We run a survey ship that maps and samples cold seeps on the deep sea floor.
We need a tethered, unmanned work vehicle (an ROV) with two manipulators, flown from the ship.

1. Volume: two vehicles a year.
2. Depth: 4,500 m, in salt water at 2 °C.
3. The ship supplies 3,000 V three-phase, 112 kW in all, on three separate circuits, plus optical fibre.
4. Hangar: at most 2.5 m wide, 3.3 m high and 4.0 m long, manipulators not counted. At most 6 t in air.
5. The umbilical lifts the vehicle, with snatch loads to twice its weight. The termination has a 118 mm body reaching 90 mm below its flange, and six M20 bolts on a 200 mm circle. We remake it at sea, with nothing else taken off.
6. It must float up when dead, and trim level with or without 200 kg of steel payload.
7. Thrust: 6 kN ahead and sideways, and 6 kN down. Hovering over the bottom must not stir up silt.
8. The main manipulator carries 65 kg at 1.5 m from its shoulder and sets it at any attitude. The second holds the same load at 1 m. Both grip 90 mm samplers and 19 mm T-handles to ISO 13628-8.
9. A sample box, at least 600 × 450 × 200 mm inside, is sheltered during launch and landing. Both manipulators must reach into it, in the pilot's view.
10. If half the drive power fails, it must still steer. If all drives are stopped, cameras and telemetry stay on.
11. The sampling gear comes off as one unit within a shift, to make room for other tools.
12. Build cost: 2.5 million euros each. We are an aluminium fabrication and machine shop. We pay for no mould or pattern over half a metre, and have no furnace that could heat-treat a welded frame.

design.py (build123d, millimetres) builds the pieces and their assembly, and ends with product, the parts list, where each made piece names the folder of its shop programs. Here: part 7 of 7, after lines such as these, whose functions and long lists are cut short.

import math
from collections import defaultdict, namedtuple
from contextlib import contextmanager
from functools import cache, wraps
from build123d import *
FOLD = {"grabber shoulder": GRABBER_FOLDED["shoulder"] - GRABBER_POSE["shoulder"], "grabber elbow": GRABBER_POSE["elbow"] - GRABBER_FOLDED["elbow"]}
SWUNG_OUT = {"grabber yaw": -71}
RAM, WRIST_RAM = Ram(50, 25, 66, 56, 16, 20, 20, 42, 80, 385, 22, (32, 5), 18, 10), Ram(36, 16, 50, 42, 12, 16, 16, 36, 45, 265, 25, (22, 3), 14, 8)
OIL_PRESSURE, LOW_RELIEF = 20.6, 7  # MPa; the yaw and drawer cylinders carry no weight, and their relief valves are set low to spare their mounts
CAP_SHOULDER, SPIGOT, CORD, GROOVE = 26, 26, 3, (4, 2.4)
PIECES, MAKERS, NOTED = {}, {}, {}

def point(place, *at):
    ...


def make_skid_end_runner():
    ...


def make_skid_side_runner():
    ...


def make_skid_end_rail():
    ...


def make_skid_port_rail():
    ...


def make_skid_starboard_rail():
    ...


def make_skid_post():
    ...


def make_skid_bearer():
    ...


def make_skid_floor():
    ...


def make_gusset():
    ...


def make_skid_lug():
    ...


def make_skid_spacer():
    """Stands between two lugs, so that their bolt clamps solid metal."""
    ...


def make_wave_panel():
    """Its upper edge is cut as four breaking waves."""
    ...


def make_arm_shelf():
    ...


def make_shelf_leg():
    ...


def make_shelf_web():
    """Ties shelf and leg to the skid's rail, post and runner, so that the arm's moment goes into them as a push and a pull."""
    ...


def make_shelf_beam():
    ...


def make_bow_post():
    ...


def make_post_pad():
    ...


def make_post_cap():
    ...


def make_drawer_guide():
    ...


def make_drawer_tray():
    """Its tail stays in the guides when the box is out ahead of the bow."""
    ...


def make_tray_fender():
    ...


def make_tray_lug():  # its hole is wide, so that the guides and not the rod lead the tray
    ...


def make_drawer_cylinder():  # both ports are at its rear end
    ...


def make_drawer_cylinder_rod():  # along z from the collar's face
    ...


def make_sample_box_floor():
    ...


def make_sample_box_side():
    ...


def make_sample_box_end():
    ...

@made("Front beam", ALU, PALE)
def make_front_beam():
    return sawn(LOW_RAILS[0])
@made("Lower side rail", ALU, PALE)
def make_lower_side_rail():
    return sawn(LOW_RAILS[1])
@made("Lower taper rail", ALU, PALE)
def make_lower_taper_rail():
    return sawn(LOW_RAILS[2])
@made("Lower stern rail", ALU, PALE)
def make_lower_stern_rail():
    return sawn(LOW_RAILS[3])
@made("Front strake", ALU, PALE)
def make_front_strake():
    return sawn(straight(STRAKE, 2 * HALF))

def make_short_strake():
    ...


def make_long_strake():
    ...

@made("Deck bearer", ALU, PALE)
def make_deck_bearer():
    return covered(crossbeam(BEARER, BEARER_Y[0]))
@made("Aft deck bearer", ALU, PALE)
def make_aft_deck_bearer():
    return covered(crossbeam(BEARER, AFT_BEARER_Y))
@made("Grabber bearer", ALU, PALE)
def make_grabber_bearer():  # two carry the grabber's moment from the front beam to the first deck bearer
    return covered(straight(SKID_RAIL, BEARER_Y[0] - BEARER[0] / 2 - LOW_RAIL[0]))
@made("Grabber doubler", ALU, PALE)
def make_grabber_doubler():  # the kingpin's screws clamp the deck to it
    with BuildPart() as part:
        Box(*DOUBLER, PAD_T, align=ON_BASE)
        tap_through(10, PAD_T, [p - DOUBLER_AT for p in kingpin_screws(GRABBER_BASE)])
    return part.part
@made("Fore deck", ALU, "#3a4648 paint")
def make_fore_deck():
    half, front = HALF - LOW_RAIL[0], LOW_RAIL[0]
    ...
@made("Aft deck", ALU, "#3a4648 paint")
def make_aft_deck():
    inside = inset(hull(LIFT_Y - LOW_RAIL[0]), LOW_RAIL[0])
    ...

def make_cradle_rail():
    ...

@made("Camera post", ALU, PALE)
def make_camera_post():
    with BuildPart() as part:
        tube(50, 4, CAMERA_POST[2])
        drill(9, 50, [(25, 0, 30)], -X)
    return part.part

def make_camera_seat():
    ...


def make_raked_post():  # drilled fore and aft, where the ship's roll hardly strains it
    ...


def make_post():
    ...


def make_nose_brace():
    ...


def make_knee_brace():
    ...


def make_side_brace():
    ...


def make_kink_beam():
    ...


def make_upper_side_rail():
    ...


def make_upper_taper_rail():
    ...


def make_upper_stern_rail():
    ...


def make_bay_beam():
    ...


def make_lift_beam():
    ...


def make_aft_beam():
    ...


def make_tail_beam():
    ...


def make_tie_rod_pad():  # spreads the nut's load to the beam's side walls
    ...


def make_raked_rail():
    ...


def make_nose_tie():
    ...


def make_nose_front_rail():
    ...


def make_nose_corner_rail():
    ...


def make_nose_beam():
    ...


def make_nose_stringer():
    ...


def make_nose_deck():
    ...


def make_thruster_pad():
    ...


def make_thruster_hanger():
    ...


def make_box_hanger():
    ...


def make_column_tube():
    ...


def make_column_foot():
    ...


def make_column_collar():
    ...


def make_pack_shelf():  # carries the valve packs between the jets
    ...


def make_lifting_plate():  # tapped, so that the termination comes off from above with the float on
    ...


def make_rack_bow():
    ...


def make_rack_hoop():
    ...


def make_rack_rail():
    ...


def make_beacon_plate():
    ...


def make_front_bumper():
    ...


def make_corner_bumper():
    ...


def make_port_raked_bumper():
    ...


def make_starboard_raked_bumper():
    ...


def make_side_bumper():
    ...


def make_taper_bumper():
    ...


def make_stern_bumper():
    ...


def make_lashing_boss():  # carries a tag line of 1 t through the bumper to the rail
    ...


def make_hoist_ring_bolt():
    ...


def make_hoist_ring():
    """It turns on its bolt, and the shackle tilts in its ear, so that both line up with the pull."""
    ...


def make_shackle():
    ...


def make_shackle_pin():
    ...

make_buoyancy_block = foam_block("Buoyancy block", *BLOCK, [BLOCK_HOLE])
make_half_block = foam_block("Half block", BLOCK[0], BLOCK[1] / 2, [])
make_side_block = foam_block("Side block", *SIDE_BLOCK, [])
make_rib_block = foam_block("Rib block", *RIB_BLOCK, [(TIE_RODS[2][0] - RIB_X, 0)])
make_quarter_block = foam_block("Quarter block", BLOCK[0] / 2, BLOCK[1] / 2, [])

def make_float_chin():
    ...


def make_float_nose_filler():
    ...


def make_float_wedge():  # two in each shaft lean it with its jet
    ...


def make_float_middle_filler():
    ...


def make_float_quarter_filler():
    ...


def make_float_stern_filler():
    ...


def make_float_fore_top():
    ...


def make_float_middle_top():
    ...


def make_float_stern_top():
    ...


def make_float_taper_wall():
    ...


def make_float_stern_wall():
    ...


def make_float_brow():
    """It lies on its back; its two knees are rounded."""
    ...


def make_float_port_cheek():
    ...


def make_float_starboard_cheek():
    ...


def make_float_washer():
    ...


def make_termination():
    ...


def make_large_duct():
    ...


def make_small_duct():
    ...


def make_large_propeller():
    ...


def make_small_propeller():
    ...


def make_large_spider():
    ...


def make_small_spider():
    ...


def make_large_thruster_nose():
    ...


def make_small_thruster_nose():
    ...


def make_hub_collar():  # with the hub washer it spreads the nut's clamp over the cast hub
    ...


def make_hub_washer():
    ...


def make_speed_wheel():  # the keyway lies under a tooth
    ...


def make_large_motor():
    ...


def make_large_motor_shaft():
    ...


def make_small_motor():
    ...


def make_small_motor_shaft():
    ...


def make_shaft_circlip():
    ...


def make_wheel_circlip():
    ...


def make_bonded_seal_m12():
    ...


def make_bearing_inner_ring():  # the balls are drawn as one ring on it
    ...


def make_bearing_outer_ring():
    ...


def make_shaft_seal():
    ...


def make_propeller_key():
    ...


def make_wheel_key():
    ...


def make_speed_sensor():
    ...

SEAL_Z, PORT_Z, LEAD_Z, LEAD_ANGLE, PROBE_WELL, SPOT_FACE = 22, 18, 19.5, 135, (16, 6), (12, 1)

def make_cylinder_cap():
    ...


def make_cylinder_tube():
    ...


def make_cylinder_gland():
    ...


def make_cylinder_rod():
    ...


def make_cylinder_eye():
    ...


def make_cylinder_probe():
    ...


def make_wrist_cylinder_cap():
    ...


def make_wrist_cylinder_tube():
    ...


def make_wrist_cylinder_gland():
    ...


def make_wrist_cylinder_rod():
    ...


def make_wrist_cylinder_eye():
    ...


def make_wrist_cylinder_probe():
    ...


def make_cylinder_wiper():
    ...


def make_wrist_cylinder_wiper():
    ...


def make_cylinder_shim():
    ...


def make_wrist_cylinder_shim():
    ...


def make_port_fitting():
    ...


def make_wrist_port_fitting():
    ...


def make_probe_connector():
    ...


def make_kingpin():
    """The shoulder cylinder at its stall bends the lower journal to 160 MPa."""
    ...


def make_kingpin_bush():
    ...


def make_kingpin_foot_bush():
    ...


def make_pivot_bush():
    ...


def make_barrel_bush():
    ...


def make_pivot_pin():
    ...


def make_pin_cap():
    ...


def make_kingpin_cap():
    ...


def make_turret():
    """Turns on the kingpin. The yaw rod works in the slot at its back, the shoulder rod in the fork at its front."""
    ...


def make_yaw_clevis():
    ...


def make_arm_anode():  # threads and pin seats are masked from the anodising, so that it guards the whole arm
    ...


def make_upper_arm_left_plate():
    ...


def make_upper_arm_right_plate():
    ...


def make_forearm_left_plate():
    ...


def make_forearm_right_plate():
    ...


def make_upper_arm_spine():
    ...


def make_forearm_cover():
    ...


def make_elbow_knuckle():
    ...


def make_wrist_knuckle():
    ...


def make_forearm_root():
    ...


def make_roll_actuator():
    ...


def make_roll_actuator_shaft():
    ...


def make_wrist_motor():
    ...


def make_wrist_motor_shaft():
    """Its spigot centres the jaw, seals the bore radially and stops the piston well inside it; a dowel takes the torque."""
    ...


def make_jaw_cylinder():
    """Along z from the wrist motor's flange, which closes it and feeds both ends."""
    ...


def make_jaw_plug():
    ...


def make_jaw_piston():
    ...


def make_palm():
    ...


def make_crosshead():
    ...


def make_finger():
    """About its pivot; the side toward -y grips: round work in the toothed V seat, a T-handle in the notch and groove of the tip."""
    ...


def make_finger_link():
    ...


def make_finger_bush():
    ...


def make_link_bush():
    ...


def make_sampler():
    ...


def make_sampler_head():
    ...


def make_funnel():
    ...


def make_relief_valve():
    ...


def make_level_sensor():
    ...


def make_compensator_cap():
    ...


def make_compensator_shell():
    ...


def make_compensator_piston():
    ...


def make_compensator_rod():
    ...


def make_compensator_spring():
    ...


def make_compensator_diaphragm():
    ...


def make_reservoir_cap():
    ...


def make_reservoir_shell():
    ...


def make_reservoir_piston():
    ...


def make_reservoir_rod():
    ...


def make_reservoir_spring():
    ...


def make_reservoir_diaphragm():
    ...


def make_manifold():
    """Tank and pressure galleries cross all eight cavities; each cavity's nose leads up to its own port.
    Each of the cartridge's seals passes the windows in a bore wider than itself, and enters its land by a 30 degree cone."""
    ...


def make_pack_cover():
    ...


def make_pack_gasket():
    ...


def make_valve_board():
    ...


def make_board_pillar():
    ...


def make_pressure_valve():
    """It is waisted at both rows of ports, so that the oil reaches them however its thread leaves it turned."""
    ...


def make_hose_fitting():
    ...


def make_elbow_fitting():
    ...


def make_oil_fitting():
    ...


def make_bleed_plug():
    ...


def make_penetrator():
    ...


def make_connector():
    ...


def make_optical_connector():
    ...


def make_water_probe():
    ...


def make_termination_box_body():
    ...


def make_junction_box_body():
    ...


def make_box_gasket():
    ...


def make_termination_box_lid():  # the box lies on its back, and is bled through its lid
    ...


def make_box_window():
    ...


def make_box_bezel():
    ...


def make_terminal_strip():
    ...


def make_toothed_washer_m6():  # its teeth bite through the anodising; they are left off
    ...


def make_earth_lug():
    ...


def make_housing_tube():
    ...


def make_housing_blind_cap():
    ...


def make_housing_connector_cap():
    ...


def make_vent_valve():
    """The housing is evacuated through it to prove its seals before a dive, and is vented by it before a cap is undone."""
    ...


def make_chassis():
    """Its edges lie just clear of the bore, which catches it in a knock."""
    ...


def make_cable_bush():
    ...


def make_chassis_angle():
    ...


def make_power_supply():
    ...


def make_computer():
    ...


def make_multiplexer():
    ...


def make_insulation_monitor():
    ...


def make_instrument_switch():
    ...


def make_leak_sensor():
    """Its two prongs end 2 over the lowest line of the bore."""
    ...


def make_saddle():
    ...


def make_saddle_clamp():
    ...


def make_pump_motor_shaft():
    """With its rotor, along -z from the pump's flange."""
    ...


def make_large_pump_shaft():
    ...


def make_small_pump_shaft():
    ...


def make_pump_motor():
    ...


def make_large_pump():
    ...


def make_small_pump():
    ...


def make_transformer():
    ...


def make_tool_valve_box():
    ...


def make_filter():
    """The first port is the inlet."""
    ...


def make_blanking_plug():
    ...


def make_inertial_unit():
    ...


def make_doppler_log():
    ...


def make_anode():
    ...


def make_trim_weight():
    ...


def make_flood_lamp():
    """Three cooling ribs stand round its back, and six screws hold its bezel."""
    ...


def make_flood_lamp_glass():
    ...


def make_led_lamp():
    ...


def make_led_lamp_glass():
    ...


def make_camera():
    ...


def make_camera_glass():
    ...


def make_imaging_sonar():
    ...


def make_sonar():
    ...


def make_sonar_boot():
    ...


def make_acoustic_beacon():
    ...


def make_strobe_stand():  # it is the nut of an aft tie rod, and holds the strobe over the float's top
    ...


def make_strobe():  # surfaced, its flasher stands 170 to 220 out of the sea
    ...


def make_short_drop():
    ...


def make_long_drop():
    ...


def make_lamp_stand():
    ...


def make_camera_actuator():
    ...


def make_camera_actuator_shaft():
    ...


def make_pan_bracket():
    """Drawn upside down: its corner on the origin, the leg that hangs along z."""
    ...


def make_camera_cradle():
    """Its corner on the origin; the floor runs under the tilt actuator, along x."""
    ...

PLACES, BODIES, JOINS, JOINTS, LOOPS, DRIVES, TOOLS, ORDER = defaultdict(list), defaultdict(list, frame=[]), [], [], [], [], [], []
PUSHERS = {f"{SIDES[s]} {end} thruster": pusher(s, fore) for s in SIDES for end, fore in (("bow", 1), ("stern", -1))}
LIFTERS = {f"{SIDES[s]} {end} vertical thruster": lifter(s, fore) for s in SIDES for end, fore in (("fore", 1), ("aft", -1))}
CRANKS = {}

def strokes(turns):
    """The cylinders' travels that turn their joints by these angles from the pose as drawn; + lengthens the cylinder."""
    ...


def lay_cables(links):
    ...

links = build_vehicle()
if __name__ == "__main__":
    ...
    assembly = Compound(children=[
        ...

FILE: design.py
        *[place * make_camera_seat() for place in PLACES["Camera seat"]],  # Camera seat
        *[place * make_short_strake() for place in PLACES["Short strake"]],  # Short strake
        *[place * make_long_strake() for place in PLACES["Long strake"]],  # Long strake
        *[place * make_skid_lug() for place in PLACES["Skid lug"]],  # Skid lug
        *[place * make_cradle_rail() for place in PLACES["Cradle rail"]],  # Cradle rail
        *[place * make_raked_post() for place in PLACES["Raked post"]],  # Raked post
        *[place * make_knee_brace() for place in PLACES["Knee brace"]],  # Knee brace
        *[place * make_side_brace() for place in PLACES["Side brace"]],  # Side brace
        *[place * make_post() for place in PLACES["Post"]],  # Post
        *[place * make_column_foot() for place in PLACES["Column foot"]],  # Column foot
        *[place * make_column_tube() for place in PLACES["Column tube"]],  # Column tube
        *[place * make_pack_shelf() for place in PLACES["Pack shelf"]],  # Pack shelf
        *[place * make_column_collar() for place in PLACES["Column collar"]],  # Column collar
        *[place * make_kink_beam() for place in PLACES["Kink beam"]],  # Kink beam
        *[place * make_upper_side_rail() for place in PLACES["Upper side rail"]],  # Upper side rail
        *[place * make_upper_taper_rail() for place in PLACES["Upper taper rail"]],  # Upper taper rail
        *[place * make_upper_stern_rail() for place in PLACES["Upper stern rail"]],  # Upper stern rail
        *[place * make_bay_beam() for place in PLACES["Bay beam"]],  # Bay beam
        *[place * make_lift_beam() for place in PLACES["Lift beam"]],  # Lift beam
        *[place * make_aft_beam() for place in PLACES["Aft beam"]],  # Aft beam
        *[place * make_tail_beam() for place in PLACES["Tail beam"]],  # Tail beam
        *[place * make_tie_rod_pad() for place in PLACES["Tie rod pad"]],  # Tie rod pad
        *[place * make_thruster_pad() for place in PLACES["Thruster pad"]],  # Thruster pad
        *[place * make_thruster_hanger() for place in PLACES["Thruster hanger"]],  # Thruster hanger
        *[place * make_lashing_boss() for place in PLACES["Lashing boss"]],  # Lashing boss
        *[place * make_box_hanger() for place in PLACES["Box hanger"]],  # Box hanger
        *[place * make_raked_rail() for place in PLACES["Raked rail"]],  # Raked rail
        *[place * make_nose_tie() for place in PLACES["Nose tie"]],  # Nose tie
        *[place * make_nose_beam() for place in PLACES["Nose beam"]],  # Nose beam
        *[place * make_nose_corner_rail() for place in PLACES["Nose corner rail"]],  # Nose corner rail
        *[place * make_nose_front_rail() for place in PLACES["Nose front rail"]],  # Nose front rail
        *[place * make_nose_stringer() for place in PLACES["Nose stringer"]],  # Nose stringer
        *[place * make_nose_deck() for place in PLACES["Nose deck"]],  # Nose deck
        *[place * make_nose_brace() for place in PLACES["Nose brace"]],  # Nose brace
        *[place * make_lifting_plate() for place in PLACES["Lifting plate"]],  # Lifting plate
        *[place * make_rack_bow() for place in PLACES["Rack bow"]],  # Rack bow
        *[place * make_rack_rail() for place in PLACES["Rack rail"]],  # Rack rail
        *[place * make_rack_hoop() for place in PLACES["Rack hoop"]],  # Rack hoop
        *[place * make_beacon_plate() for place in PLACES["Beacon plate"]],  # Beacon plate
        *[place * make_termination() for place in PLACES["Termination"]],  # Termination
        *[place * MAKERS["Bolt M20x65, thread lock"]() for place in PLACES["Bolt M20x65, thread lock"]],  # Bolt M20x65, thread lock
        *[place * make_kingpin() for place in PLACES["Kingpin"]],  # Kingpin
        *[place * MAKERS["Screw M10x55, thread lock"]() for place in PLACES["Screw M10x55, thread lock"]],  # Screw M10x55, thread lock
        *[place * make_turret() for place in PLACES["Turret"]],  # Turret
        *[place * make_kingpin_foot_bush() for place in PLACES["Kingpin foot bush"]],  # Kingpin foot bush
        *[place * make_kingpin_bush() for place in PLACES["Kingpin bush"]],  # Kingpin bush
        *[place * make_pivot_bush() for place in PLACES["Pivot bush"]],  # Pivot bush
        *[place * make_kingpin_cap() for place in PLACES["Kingpin cap"]],  # Kingpin cap
        *[place * MAKERS["Screw M12x30, thread lock"]() for place in PLACES["Screw M12x30, thread lock"]],  # Screw M12x30, thread lock
        *[place * make_yaw_clevis() for place in PLACES["Yaw clevis"]],  # Yaw clevis
        *[place * make_cylinder_gland() for place in PLACES["Cylinder gland"]],  # Cylinder gland
        *[place * make_cylinder_wiper() for place in PLACES["Cylinder wiper"]],  # Cylinder wiper
        *[place * make_cylinder_shim() for place in PLACES["Cylinder shim"]],  # Cylinder shim
        *[place * MAKERS["O-ring 45x3"]() for place in PLACES["O-ring 45x3"]],  # O-ring 45x3
        *[place * MAKERS["Rod seal 25"]() for place in PLACES["Rod seal 25"]],  # Rod seal 25
        *[place * MAKERS["Rod guide ring 25"]() for place in PLACES["Rod guide ring 25"]],  # Rod guide ring 25
        *[place * make_cylinder_rod() for place in PLACES["Cylinder rod"]],  # Cylinder rod
        *[place * MAKERS["Piston seal 50"]() for place in PLACES["Piston seal 50"]],  # Piston seal 50
        *[place * MAKERS["Piston guide ring 50"]() for place in PLACES["Piston guide ring 50"]],  # Piston guide ring 50
        *[place * make_cylinder_eye() for place in PLACES["Cylinder eye"]],  # Cylinder eye
        *[place * make_cylinder_tube() for place in PLACES["Cylinder tube"]],  # Cylinder tube
        *[place * make_cylinder_cap() for place in PLACES["Cylinder cap"]],  # Cylinder cap
        *[place * make_barrel_bush() for place in PLACES["Barrel bush"]],  # Barrel bush
        *[place * MAKERS["O-ring 10x1.5"]() for place in PLACES["O-ring 10x1.5"]],  # O-ring 10x1.5
        *[place * make_cylinder_probe() for place in PLACES["Cylinder probe"]],  # Cylinder probe
        *[place * make_port_fitting() for place in PLACES["Port fitting"]],  # Port fitting
        *[place * MAKERS["O-ring 7x1"]() for place in PLACES["O-ring 7x1"]],  # O-ring 7x1
        *[place * make_probe_connector() for place in PLACES["Probe connector"]],  # Probe connector
        *[place * MAKERS["Screw M10x35, thread lock"]() for place in PLACES["Screw M10x35, thread lock"]],  # Screw M10x35, thread lock
        *[place * MAKERS["Dowel 20x90"]() for place in PLACES["Dowel 20x90"]],  # Dowel 20x90
        *[place * make_pivot_pin() for place in PLACES["Pivot pin"]],  # Pivot pin
        *[place * make_pin_cap() for place in PLACES["Pin cap"]],  # Pin cap
        *[place * MAKERS["Button screw M8x20, thread lock"]() for place in PLACES["Button screw M8x20, thread lock"]],  # Button screw M8x20, thread lock
        *[place * make_pump_motor() for place in PLACES["Pump motor"]],  # Pump motor
        *[place * make_pump_motor_shaft() for place in PLACES["Pump motor shaft"]],  # Pump motor shaft
        *[place * make_large_pump() for place in PLACES["Large pump"]],  # Large pump
        *[place * make_large_pump_shaft() for place in PLACES["Large pump shaft"]],  # Large pump shaft
        *[place * MAKERS["O-ring 122x3"]() for place in PLACES["O-ring 122x3"]],  # O-ring 122x3
        *[place * MAKERS["Bolt M16x45, thread lock"]() for place in PLACES["Bolt M16x45, thread lock"]],  # Bolt M16x45, thread lock
        *[place * make_small_pump() for place in PLACES["Small pump"]],  # Small pump
        *[place * make_small_pump_shaft() for place in PLACES["Small pump shaft"]],  # Small pump shaft
        *[place * make_reservoir_cap() for place in PLACES["Reservoir cap"]],  # Reservoir cap
        *[place * make_reservoir_diaphragm() for place in PLACES["Reservoir diaphragm"]],  # Reservoir diaphragm
        *[place * make_reservoir_piston() for place in PLACES["Reservoir piston"]],  # Reservoir piston
        *[place * make_reservoir_rod() for place in PLACES["Reservoir rod"]],  # Reservoir rod
        *[place * make_reservoir_spring() for place in PLACES["Reservoir spring"]],  # Reservoir spring
        *[place * make_reservoir_shell() for place in PLACES["Reservoir shell"]],  # Reservoir shell
        *[place * MAKERS["Screw M8x20 with washer, thread lock"]() for place in PLACES["Screw M8x20 with washer, thread lock"]],  # Screw M8x20 with washer, thread lock
        *[place * make_oil_fitting() for place in PLACES["Oil fitting"]],  # Oil fitting
        *[place * make_relief_valve() for place in PLACES["Relief valve"]],  # Relief valve
        *[place * make_level_sensor() for place in PLACES["Level sensor"]],  # Level sensor
        *[place * make_bleed_plug() for place in PLACES["Bleed plug"]],  # Bleed plug
        *[place * MAKERS["Screw M8x35 with washer, thread lock"]() for place in PLACES["Screw M8x35 with washer, thread lock"]],  # Screw M8x35 with washer, thread lock
        *[place * MAKERS["Screw M10x30, thread lock"]() for place in PLACES["Screw M10x30, thread lock"]],  # Screw M10x30, thread lock
        *[place * make_termination_box_body() for place in PLACES["Termination box body"]],  # Termination box body
        *[place * make_terminal_strip() for place in PLACES["Terminal strip"]],  # Terminal strip
        *[place * MAKERS["Screw M6x16, thread lock"]() for place in PLACES["Screw M6x16, thread lock"]],  # Screw M6x16, thread lock
        *[place * make_toothed_washer_m6() for place in PLACES["Toothed washer M6"]],  # Toothed washer M6
        *[place * make_earth_lug() for place in PLACES["Earth lug"]],  # Earth lug
        *[place * MAKERS["Screw M6x10"]() for place in PLACES["Screw M6x10"]],  # Screw M6x10
        *[place * make_box_gasket() for place in PLACES["Box gasket"]],  # Box gasket
        *[place * make_termination_box_lid() for place in PLACES["Termination box lid"]],  # Termination box lid
        *[place * MAKERS["Screw M6x35, thread lock"]() for place in PLACES["Screw M6x35, thread lock"]],  # Screw M6x35, thread lock
        *[place * make_penetrator() for place in PLACES["Penetrator"]],  # Penetrator
        *[place * make_optical_connector() for place in PLACES["Optical connector"]],  # Optical connector
        *[place * make_water_probe() for place in PLACES["Water probe"]],  # Water probe
        *[place * make_doppler_log() for place in PLACES["Doppler log"]],  # Doppler log
        *[place * MAKERS["Bolt M10x25, thread lock"]() for place in PLACES["Bolt M10x25, thread lock"]],  # Bolt M10x25, thread lock
        *[place * make_trim_weight() for place in PLACES["Trim weight"]],  # Trim weight
        *[place * MAKERS["Bolt M12x60, thread lock"]() for place in PLACES["Bolt M12x60, thread lock"]],  # Bolt M12x60, thread lock
        *[place * make_transformer() for place in PLACES["Transformer"]],  # Transformer
        *[place * make_inertial_unit() for place in PLACES["Inertial unit"]],  # Inertial unit
        *[place * make_saddle() for place in PLACES["Saddle"]],  # Saddle
        *[place * MAKERS["Screw M10x40"]() for place in PLACES["Screw M10x40"]],  # Screw M10x40
        *[place * make_housing_tube() for place in PLACES["Housing tube"]],  # Housing tube
        *[place * make_housing_blind_cap() for place in PLACES["Housing blind cap"]],  # Housing blind cap
        *[place * MAKERS["O-ring 187x3"]() for place in PLACES["O-ring 187x3"]],  # O-ring 187x3
        *[place * MAKERS["Screw M8x70, thread lock"]() for place in PLACES["Screw M8x70, thread lock"]],  # Screw M8x70, thread lock
        *[place * make_housing_connector_cap() for place in PLACES["Housing connector cap"]],  # Housing connector cap
        *[place * make_vent_valve() for place in PLACES["Vent valve"]],  # Vent valve
        *[place * make_connector() for place in PLACES["Connector"]],  # Connector
        *[place * make_chassis_angle() for place in PLACES["Chassis angle"]],  # Chassis angle
        *[place * make_chassis() for place in PLACES["Chassis"]],  # Chassis
        *[place * make_cable_bush() for place in PLACES["Cable bush"]],  # Cable bush
        *[place * MAKERS["Screw M6x12, thread lock"]() for place in PLACES["Screw M6x12, thread lock"]],  # Screw M6x12, thread lock
        *[place * make_multiplexer() for place in PLACES["Multiplexer"]],  # Multiplexer
        *[place * MAKERS["Screw M4x10, thread lock"]() for place in PLACES["Screw M4x10, thread lock"]],  # Screw M4x10, thread lock
        *[place * make_computer() for place in PLACES["Computer"]],  # Computer
        *[place * make_power_supply() for place in PLACES["Power supply"]],  # Power supply
        *[place * make_insulation_monitor() for place in PLACES["Insulation monitor"]],  # Insulation monitor
        *[place * MAKERS["Screw M4x10"]() for place in PLACES["Screw M4x10"]],  # Screw M4x10
        *[place * make_instrument_switch() for place in PLACES["Instrument switch"]],  # Instrument switch
        *[place * make_leak_sensor() for place in PLACES["Leak sensor"]],  # Leak sensor
        *[place * make_saddle_clamp() for place in PLACES["Saddle clamp"]],  # Saddle clamp
        *[place * MAKERS["Bolt M12x130 with washer"]() for place in PLACES["Bolt M12x130 with washer"]],  # Bolt M12x130 with washer
        *[place * make_tool_valve_box() for place in PLACES["Tool valve box"]],  # Tool valve box
        *[place * make_manifold() for place in PLACES["Manifold"]],  # Manifold
        *[place * make_pressure_valve() for place in PLACES["Pressure valve"]],  # Pressure valve
        *[place * make_hose_fitting() for place in PLACES["Hose fitting"]],  # Hose fitting
        *[place * make_elbow_fitting() for place in PLACES["Elbow fitting"]],  # Elbow fitting
        *[place * make_board_pillar() for place in PLACES["Board pillar"]],  # Board pillar
        *[place * make_valve_board() for place in PLACES["Valve board"]],  # Valve board
        *[place * MAKERS["Screw M3x6, thread lock"]() for place in PLACES["Screw M3x6, thread lock"]],  # Screw M3x6, thread lock
        *[place * make_pack_gasket() for place in PLACES["Pack gasket"]],  # Pack gasket
        *[place * make_pack_cover() for place in PLACES["Pack cover"]],  # Pack cover
        *[place * MAKERS["Screw M8x110, thread lock"]() for place in PLACES["Screw M8x110, thread lock"]],  # Screw M8x110, thread lock
        *[place * make_filter() for place in PLACES["Filter"]],  # Filter
        *[place * make_compensator_cap() for place in PLACES["Compensator cap"]],  # Compensator cap
        *[place * make_compensator_diaphragm() for place in PLACES["Compensator diaphragm"]],  # Compensator diaphragm
        *[place * make_compensator_piston() for place in PLACES["Compensator piston"]],  # Compensator piston
        *[place * make_compensator_rod() for place in PLACES["Compensator rod"]],  # Compensator rod
        *[place * make_compensator_spring() for place in PLACES["Compensator spring"]],  # Compensator spring
        *[place * make_compensator_shell() for place in PLACES["Compensator shell"]],  # Compensator shell
        *[place * make_anode() for place in PLACES["Anode"]],  # Anode
        *[place * make_junction_box_body() for place in PLACES["Junction box body"]],  # Junction box body
        *[place * make_box_window() for place in PLACES["Box window"]],  # Box window
        *[place * make_box_bezel() for place in PLACES["Box bezel"]],  # Box bezel
        *[place * MAKERS["Screw M6x40"]() for place in PLACES["Screw M6x40"]],  # Screw M6x40
        *[place * make_large_spider() for place in PLACES["Large spider"]],  # Large spider
        *[place * make_large_duct() for place in PLACES["Large duct"]],  # Large duct
        *[place * MAKERS["Screw M8x40, thread lock"]() for place in PLACES["Screw M8x40, thread lock"]],  # Screw M8x40, thread lock
        *[place * make_large_thruster_nose() for place in PLACES["Large thruster nose"]],  # Large thruster nose
        *[place * make_bonded_seal_m12() for place in PLACES["Bonded seal M12"]],  # Bonded seal M12
        *[place * make_speed_sensor() for place in PLACES["Speed sensor"]],  # Speed sensor
        *[place * make_large_motor() for place in PLACES["Large motor"]],  # Large motor
        *[place * make_large_motor_shaft() for place in PLACES["Large motor shaft"]],  # Large motor shaft
        *[place * MAKERS["O-ring 120x3"]() for place in PLACES["O-ring 120x3"]],  # O-ring 120x3
        *[place * make_wheel_key() for place in PLACES["Wheel key"]],  # Wheel key
        *[place * make_speed_wheel() for place in PLACES["Speed wheel"]],  # Speed wheel
        *[place * make_wheel_circlip() for place in PLACES["Wheel circlip"]],  # Wheel circlip
        *[place * make_bearing_inner_ring() for place in PLACES["Bearing inner ring"]],  # Bearing inner ring
        *[place * make_bearing_outer_ring() for place in PLACES["Bearing outer ring"]],  # Bearing outer ring
        *[place * make_shaft_circlip() for place in PLACES["Shaft circlip"]],  # Shaft circlip
        *[place * MAKERS["Screw M12x40, thread lock"]() for place in PLACES["Screw M12x40, thread lock"]],  # Screw M12x40, thread lock
        *[place * make_shaft_seal() for place in PLACES["Shaft seal"]],  # Shaft seal
        *[place * make_hub_collar() for place in PLACES["Hub collar"]],  # Hub collar
        *[place * make_propeller_key() for place in PLACES["Propeller key"]],  # Propeller key
        *[place * make_large_propeller() for place in PLACES["Large propeller"]],  # Large propeller
        *[place * make_hub_washer() for place in PLACES["Hub washer"]],  # Hub washer
        *[place * MAKERS["Nut M16"]() for place in PLACES["Nut M16"]],  # Nut M16
        *[place * make_small_spider() for place in PLACES["Small spider"]],  # Small spider
        *[place * make_small_duct() for place in PLACES["Small duct"]],  # Small duct
        *[place * make_small_thruster_nose() for place in PLACES["Small thruster nose"]],  # Small thruster nose
        *[place * make_small_motor() for place in PLACES["Small motor"]],  # Small motor
        *[place * make_small_motor_shaft() for place in PLACES["Small motor shaft"]],  # Small motor shaft
        *[place * MAKERS["O-ring 95x3"]() for place in PLACES["O-ring 95x3"]],  # O-ring 95x3
        *[place * make_small_propeller() for place in PLACES["Small propeller"]],  # Small propeller
        *[place * make_blanking_plug() for place in PLACES["Blanking plug"]],  # Blanking plug
        *[place * make_upper_arm_right_plate() for place in PLACES["Upper arm right plate"]],  # Upper arm right plate
        *[place * make_elbow_knuckle() for place in PLACES["Elbow knuckle"]],  # Elbow knuckle
        *[place * MAKERS["Dowel 20x75"]() for place in PLACES["Dowel 20x75"]],  # Dowel 20x75
        *[place * make_upper_arm_spine() for place in PLACES["Upper arm spine"]],  # Upper arm spine
        *[place * MAKERS["Screw M8x25, thread lock"]() for place in PLACES["Screw M8x25, thread lock"]],  # Screw M8x25, thread lock
        *[place * make_upper_arm_left_plate() for place in PLACES["Upper arm left plate"]],  # Upper arm left plate
        *[place * make_arm_anode() for place in PLACES["Arm anode"]],  # Arm anode
        *[place * MAKERS["Screw M8x20"]() for place in PLACES["Screw M8x20"]],  # Screw M8x20
        *[place * make_wrist_motor() for place in PLACES["Wrist motor"]],  # Wrist motor
        *[place * make_wrist_motor_shaft() for place in PLACES["Wrist motor shaft"]],  # Wrist motor shaft
        *[place * MAKERS["Screw M10x40, thread lock"]() for place in PLACES["Screw M10x40, thread lock"]],  # Screw M10x40, thread lock
        *[place * MAKERS["O-ring 27x3"]() for place in PLACES["O-ring 27x3"]],  # O-ring 27x3
        *[place * make_jaw_cylinder() for place in PLACES["Jaw cylinder"]],  # Jaw cylinder
        *[place * make_jaw_plug() for place in PLACES["Jaw plug"]],  # Jaw plug
        *[place * MAKERS["Rod seal 16"]() for place in PLACES["Rod seal 16"]],  # Rod seal 16
        *[place * MAKERS["Rod guide ring 16"]() for place in PLACES["Rod guide ring 16"]],  # Rod guide ring 16
        *[place * make_wrist_cylinder_wiper() for place in PLACES["Wrist cylinder wiper"]],  # Wrist cylinder wiper
        *[place * MAKERS["Dowel 10x80"]() for place in PLACES["Dowel 10x80"]],  # Dowel 10x80
        *[place * make_palm() for place in PLACES["Palm"]],  # Palm
        *[place * make_crosshead() for place in PLACES["Crosshead"]],  # Crosshead
        *[place * make_link_bush() for place in PLACES["Link bush"]],  # Link bush
        *[place * make_jaw_piston() for place in PLACES["Jaw piston"]],  # Jaw piston
        *[place * MAKERS["Piston seal 32"]() for place in PLACES["Piston seal 32"]],  # Piston seal 32
        *[place * MAKERS["Piston guide ring 32"]() for place in PLACES["Piston guide ring 32"]],  # Piston guide ring 32
        *[place * MAKERS["O-ring 6x2"]() for place in PLACES["O-ring 6x2"]],  # O-ring 6x2
        *[place * MAKERS["Screw M10x85, thread lock"]() for place in PLACES["Screw M10x85, thread lock"]],  # Screw M10x85, thread lock
        *[place * make_finger() for place in PLACES["Finger"]],  # Finger
        *[place * make_finger_bush() for place in PLACES["Finger bush"]],  # Finger bush
        *[place * MAKERS["Dowel 12x45"]() for place in PLACES["Dowel 12x45"]],  # Dowel 12x45
        *[place * make_finger_link() for place in PLACES["Finger link"]],  # Finger link
        *[place * MAKERS["Dowel 10x35"]() for place in PLACES["Dowel 10x35"]],  # Dowel 10x35
        *[place * make_front_bumper() for place in PLACES["Front bumper"]],  # Front bumper
        *[place * MAKERS["Bolt M10x40 with washer, thread lock"]() for place in PLACES["Bolt M10x40 with washer, thread lock"]],  # Bolt M10x40 with washer, thread lock
        *[place * make_corner_bumper() for place in PLACES["Corner bumper"]],  # Corner bumper
        *[place * make_side_bumper() for place in PLACES["Side bumper"]],  # Side bumper
        *[place * make_taper_bumper() for place in PLACES["Taper bumper"]],  # Taper bumper

        *[place * make_stern_bumper() for place in PLACES["Stern bumper"]],  # Stern bumper
        *[place * make_port_raked_bumper() for place in PLACES["Port raked bumper"]],  # Port raked bumper
        *[place * make_hoist_ring_bolt() for place in PLACES["Hoist ring bolt"]],  # Hoist ring bolt
        *[place * make_hoist_ring() for place in PLACES["Hoist ring"]],  # Hoist ring
        *[place * make_shackle() for place in PLACES["Shackle"]],  # Shackle
        *[place * make_shackle_pin() for place in PLACES["Shackle pin"]],  # Shackle pin
        *[place * make_starboard_raked_bumper() for place in PLACES["Starboard raked bumper"]],  # Starboard raked bumper
        *[place * make_camera_actuator() for place in PLACES["Camera actuator"]],  # Camera actuator
        *[place * make_camera_actuator_shaft() for place in PLACES["Camera actuator shaft"]],  # Camera actuator shaft
        *[place * make_pan_bracket() for place in PLACES["Pan bracket"]],  # Pan bracket
        *[place * MAKERS["Screw M8x22, thread lock"]() for place in PLACES["Screw M8x22, thread lock"]],  # Screw M8x22, thread lock
        *[place * make_camera_cradle() for place in PLACES["Camera cradle"]],  # Camera cradle
        *[place * make_camera() for place in PLACES["Camera"]],  # Camera
        *[place * make_camera_glass() for place in PLACES["Camera glass"]],  # Camera glass
        *[place * MAKERS["Bolt M8x20, thread lock"]() for place in PLACES["Bolt M8x20, thread lock"]],  # Bolt M8x20, thread lock
        *[place * make_led_lamp() for place in PLACES["LED lamp"]],  # LED lamp
        *[place * make_led_lamp_glass() for place in PLACES["LED lamp glass"]],  # LED lamp glass
        *[place * make_short_drop() for place in PLACES["Short drop"]],  # Short drop
        *[place * MAKERS["Bolt M8x20 with washer, thread lock"]() for place in PLACES["Bolt M8x20 with washer, thread lock"]],  # Bolt M8x20 with washer, thread lock
        *[place * make_long_drop() for place in PLACES["Long drop"]],  # Long drop
        *[place * make_lamp_stand() for place in PLACES["Lamp stand"]],  # Lamp stand
        *[place * make_flood_lamp() for place in PLACES["Flood lamp"]],  # Flood lamp
        *[place * make_flood_lamp_glass() for place in PLACES["Flood lamp glass"]],  # Flood lamp glass
        *[place * make_imaging_sonar() for place in PLACES["Imaging sonar"]],  # Imaging sonar
        *[place * make_sonar() for place in PLACES["Sonar"]],  # Sonar
        *[place * make_sonar_boot() for place in PLACES["Sonar boot"]],  # Sonar boot
        *[place * make_acoustic_beacon() for place in PLACES["Acoustic beacon"]],  # Acoustic beacon
        *[place * MAKERS["Bolt M8x16, thread lock"]() for place in PLACES["Bolt M8x16, thread lock"]],  # Bolt M8x16, thread lock
        *[place * make_skid_end_runner() for place in PLACES["Skid end runner"]],  # Skid end runner
        *[place * make_skid_side_runner() for place in PLACES["Skid side runner"]],  # Skid side runner
        *[place * make_skid_bearer() for place in PLACES["Skid bearer"]],  # Skid bearer
        *[place * make_skid_floor() for place in PLACES["Skid floor"]],  # Skid floor
        *[place * make_skid_post() for place in PLACES["Skid post"]],  # Skid post
        *[place * make_skid_end_rail() for place in PLACES["Skid end rail"]],  # Skid end rail
        *[place * make_skid_port_rail() for place in PLACES["Skid port rail"]],  # Skid port rail
        *[place * make_skid_starboard_rail() for place in PLACES["Skid starboard rail"]],  # Skid starboard rail
        *[place * make_gusset() for place in PLACES["Gusset"]],  # Gusset
        *[place * make_arm_shelf() for place in PLACES["Arm shelf"]],  # Arm shelf
        *[place * make_shelf_leg() for place in PLACES["Shelf leg"]],  # Shelf leg
        *[place * make_shelf_beam() for place in PLACES["Shelf beam"]],  # Shelf beam
        *[place * make_shelf_web() for place in PLACES["Shelf web"]],  # Shelf web
        *[place * make_post_pad() for place in PLACES["Post pad"]],  # Post pad
        *[place * make_bow_post() for place in PLACES["Bow post"]],  # Bow post
        *[place * make_post_cap() for place in PLACES["Post cap"]],  # Post cap
        *[place * make_drawer_guide() for place in PLACES["Drawer guide"]],  # Drawer guide
        *[place * MAKERS["Bolt M10x110 with washer, thread lock"]() for place in PLACES["Bolt M10x110 with washer, thread lock"]],  # Bolt M10x110 with washer, thread lock
        *[place * make_drawer_cylinder() for place in PLACES["Drawer cylinder"]],  # Drawer cylinder
        *[place * make_drawer_cylinder_rod() for place in PLACES["Drawer cylinder rod"]],  # Drawer cylinder rod
        *[place * make_drawer_tray() for place in PLACES["Drawer tray"]],  # Drawer tray
        *[place * make_tray_lug() for place in PLACES["Tray lug"]],  # Tray lug
        *[place * make_tray_fender() for place in PLACES["Tray fender"]],  # Tray fender
        *[place * make_sample_box_floor() for place in PLACES["Sample box floor"]],  # Sample box floor
        *[place * make_sample_box_side() for place in PLACES["Sample box side"]],  # Sample box side
        *[place * make_sample_box_end() for place in PLACES["Sample box end"]],  # Sample box end
        *[place * MAKERS["Bolt M10x25 with washer, thread lock"]() for place in PLACES["Bolt M10x25 with washer, thread lock"]],  # Bolt M10x25 with washer, thread lock
        *[place * make_wave_panel() for place in PLACES["Wave panel"]],  # Wave panel
        *[place * MAKERS["Button screw M6x20 with washer, thread lock"]() for place in PLACES["Button screw M6x20 with washer, thread lock"]],  # Button screw M6x20 with washer, thread lock
        *[place * make_skid_spacer() for place in PLACES["Skid spacer"]],  # Skid spacer
        *[place * MAKERS["Bolt M16x200"]() for place in PLACES["Bolt M16x200"]],  # Bolt M16x200
        *[place * make_roll_actuator() for place in PLACES["Roll actuator"]],  # Roll actuator
        *[place * make_roll_actuator_shaft() for place in PLACES["Roll actuator shaft"]],  # Roll actuator shaft
        *[place * make_forearm_root() for place in PLACES["Forearm root"]],  # Forearm root
        *[place * MAKERS["Dowel 12x120"]() for place in PLACES["Dowel 12x120"]],  # Dowel 12x120
        *[place * make_forearm_right_plate() for place in PLACES["Forearm right plate"]],  # Forearm right plate
        *[place * make_forearm_cover() for place in PLACES["Forearm cover"]],  # Forearm cover
        *[place * make_forearm_left_plate() for place in PLACES["Forearm left plate"]],  # Forearm left plate
        *[place * make_wrist_knuckle() for place in PLACES["Wrist knuckle"]],  # Wrist knuckle
        *[place * MAKERS["Screw M12x45, thread lock"]() for place in PLACES["Screw M12x45, thread lock"]],  # Screw M12x45, thread lock
        *[place * make_wrist_cylinder_gland() for place in PLACES["Wrist cylinder gland"]],  # Wrist cylinder gland
        *[place * make_wrist_cylinder_shim() for place in PLACES["Wrist cylinder shim"]],  # Wrist cylinder shim
        *[place * MAKERS["O-ring 31x3"]() for place in PLACES["O-ring 31x3"]],  # O-ring 31x3
        *[place * make_wrist_cylinder_rod() for place in PLACES["Wrist cylinder rod"]],  # Wrist cylinder rod
        *[place * MAKERS["Piston seal 36"]() for place in PLACES["Piston seal 36"]],  # Piston seal 36
        *[place * MAKERS["Piston guide ring 36"]() for place in PLACES["Piston guide ring 36"]],  # Piston guide ring 36
        *[place * make_wrist_cylinder_eye() for place in PLACES["Wrist cylinder eye"]],  # Wrist cylinder eye
        *[place * make_wrist_cylinder_tube() for place in PLACES["Wrist cylinder tube"]],  # Wrist cylinder tube
        *[place * make_wrist_cylinder_cap() for place in PLACES["Wrist cylinder cap"]],  # Wrist cylinder cap
        *[place * make_wrist_cylinder_probe() for place in PLACES["Wrist cylinder probe"]],  # Wrist cylinder probe
        *[place * make_wrist_port_fitting() for place in PLACES["Wrist port fitting"]],  # Wrist port fitting
        *[place * make_quarter_block() for place in PLACES["Quarter block"]],  # Quarter block
        *[place * make_buoyancy_block() for place in PLACES["Buoyancy block"]],  # Buoyancy block
        *[place * make_half_block() for place in PLACES["Half block"]],  # Half block
        *[place * make_side_block() for place in PLACES["Side block"]],  # Side block
        *[place * make_rib_block() for place in PLACES["Rib block"]],  # Rib block
        *[place * make_float_quarter_filler() for place in PLACES["Float quarter filler"]],  # Float quarter filler
        *[place * make_float_wedge() for place in PLACES["Float wedge"]],  # Float wedge
        *[place * make_float_stern_filler() for place in PLACES["Float stern filler"]],  # Float stern filler
        *[place * make_float_chin() for place in PLACES["Float chin"]],  # Float chin
        *[place * make_float_middle_filler() for place in PLACES["Float middle filler"]],  # Float middle filler
        *[place * make_float_nose_filler() for place in PLACES["Float nose filler"]],  # Float nose filler
        *[place * make_float_stern_wall() for place in PLACES["Float stern wall"]],  # Float stern wall
        *[place * make_float_taper_wall() for place in PLACES["Float taper wall"]],  # Float taper wall
        *[place * make_float_fore_top() for place in PLACES["Float fore top"]],  # Float fore top
        *[place * make_float_middle_top() for place in PLACES["Float middle top"]],  # Float middle top
        *[place * make_float_stern_top() for place in PLACES["Float stern top"]],  # Float stern top
        *[place * make_float_brow() for place in PLACES["Float brow"]],  # Float brow
        *[place * make_float_port_cheek() for place in PLACES["Float port cheek"]],  # Float port cheek
        *[place * make_float_starboard_cheek() for place in PLACES["Float starboard cheek"]],  # Float starboard cheek
        *[place * make_float_washer() for place in PLACES["Float washer"]],  # Float washer
        *[place * MAKERS["Tie rod M20x1000"]() for place in PLACES["Tie rod M20x1000"]],  # Tie rod M20x1000
        *[place * MAKERS["Nut M20"]() for place in PLACES["Nut M20"]],  # Nut M20
        *[place * make_strobe_stand() for place in PLACES["Strobe stand"]],  # Strobe stand
        *[place * make_strobe() for place in PLACES["Strobe"]],  # Strobe
        *[place * make_sampler() for place in PLACES["Sampler"]],  # Sampler
        *[place * make_sampler_head() for place in PLACES["Sampler head"]],  # Sampler head
        *[place * make_funnel() for place in PLACES["Funnel"]],  # Funnel
    ])

    for title, entry in PIECES.items():
        shape = MAKERS[title]()
        if shape.notes["threads"]:
            entry["threads"] = shape.notes["threads"]

    def shown(lift, push, turns, **others):
        at_rest = dict.fromkeys(("pan", "tilt", "drawer", "arm forearm roll", "arm wrist roll", "grabber wrist roll", "grabber jaw"), 0)
        joints = {**dict.fromkeys(LIFTERS, lift), **dict.fromkeys(PUSHERS, push), **strokes({**dict.fromkeys(CRANKS, 0), **turns}), **at_rest}
        return {"move": {**joints, **{name.replace("_", " "): value for name, value in others.items()}}, "seconds": 1.5}

    reach = {"arm shoulder": 12, "arm elbow": 62}
    swing = {**reach, "arm yaw": -25, "arm wrist": -30, **SWUNG_OUT}
    product = {
        "name": "Haima deep-sea remotely operated vehicle (ROV)",
        "yearly": 2,
        "pieces": PIECES,
        "bodies": dict(BODIES),
        "joins": JOINS,
        "joints": JOINTS,
        "loops": LOOPS,
        "drives": DRIVES,
        "tools": TOOLS,
        "balances": True,
        "beside": ["Funnel-1"],
        "cables": lay_cables(links),
        "order": ORDER,
        "show": [
            {**shown(720, 0, {**reach, **FOLD}, pan=20, tilt=-30), "light": True},
            shown(720, 720, {**swing, **FOLD}, pan=20, tilt=-30, arm_forearm_roll=45, arm_wrist_roll=90),
            shown(1440, 720, {**swing, "grabber shoulder": 15, "grabber elbow": -60}, pan=-35, tilt=-30, grabber_wrist_roll=90, drawer=150),
            shown(1440, 1440, {**reach, "grabber yaw": -85, "grabber shoulder": -10}, pan=-10, tilt=-80, grabber_wrist_roll=180, grabber_jaw=9, drawer=150),
        ],
        "spec": {"grams": 5_000_000, "depth_m": 4500, "volts": 3000, "watts": 112_000, "use": "outdoor, wet",
                 "loads": [{"in": copy, "bar": 10 * OIL_PRESSURE} for copy in ("Jaw cylinder-1", "Jaw cylinder-2", "Cylinder tube-5", "Wrist cylinder tube-1")],
                 "flows": [{"of": "oil", "bar": 10 * OIL_PRESSURE, "in": tuple(point(cap, 2 - RAM.outside / 2, 0, PORT_Z)), "out": tuple(point(cap, 7 - RAM.bore / 2, 0, CAP_SHOULDER + SPIGOT - 2)), "bore": 3} for cap in PLACES["Cylinder cap"][4:5]]},
    }
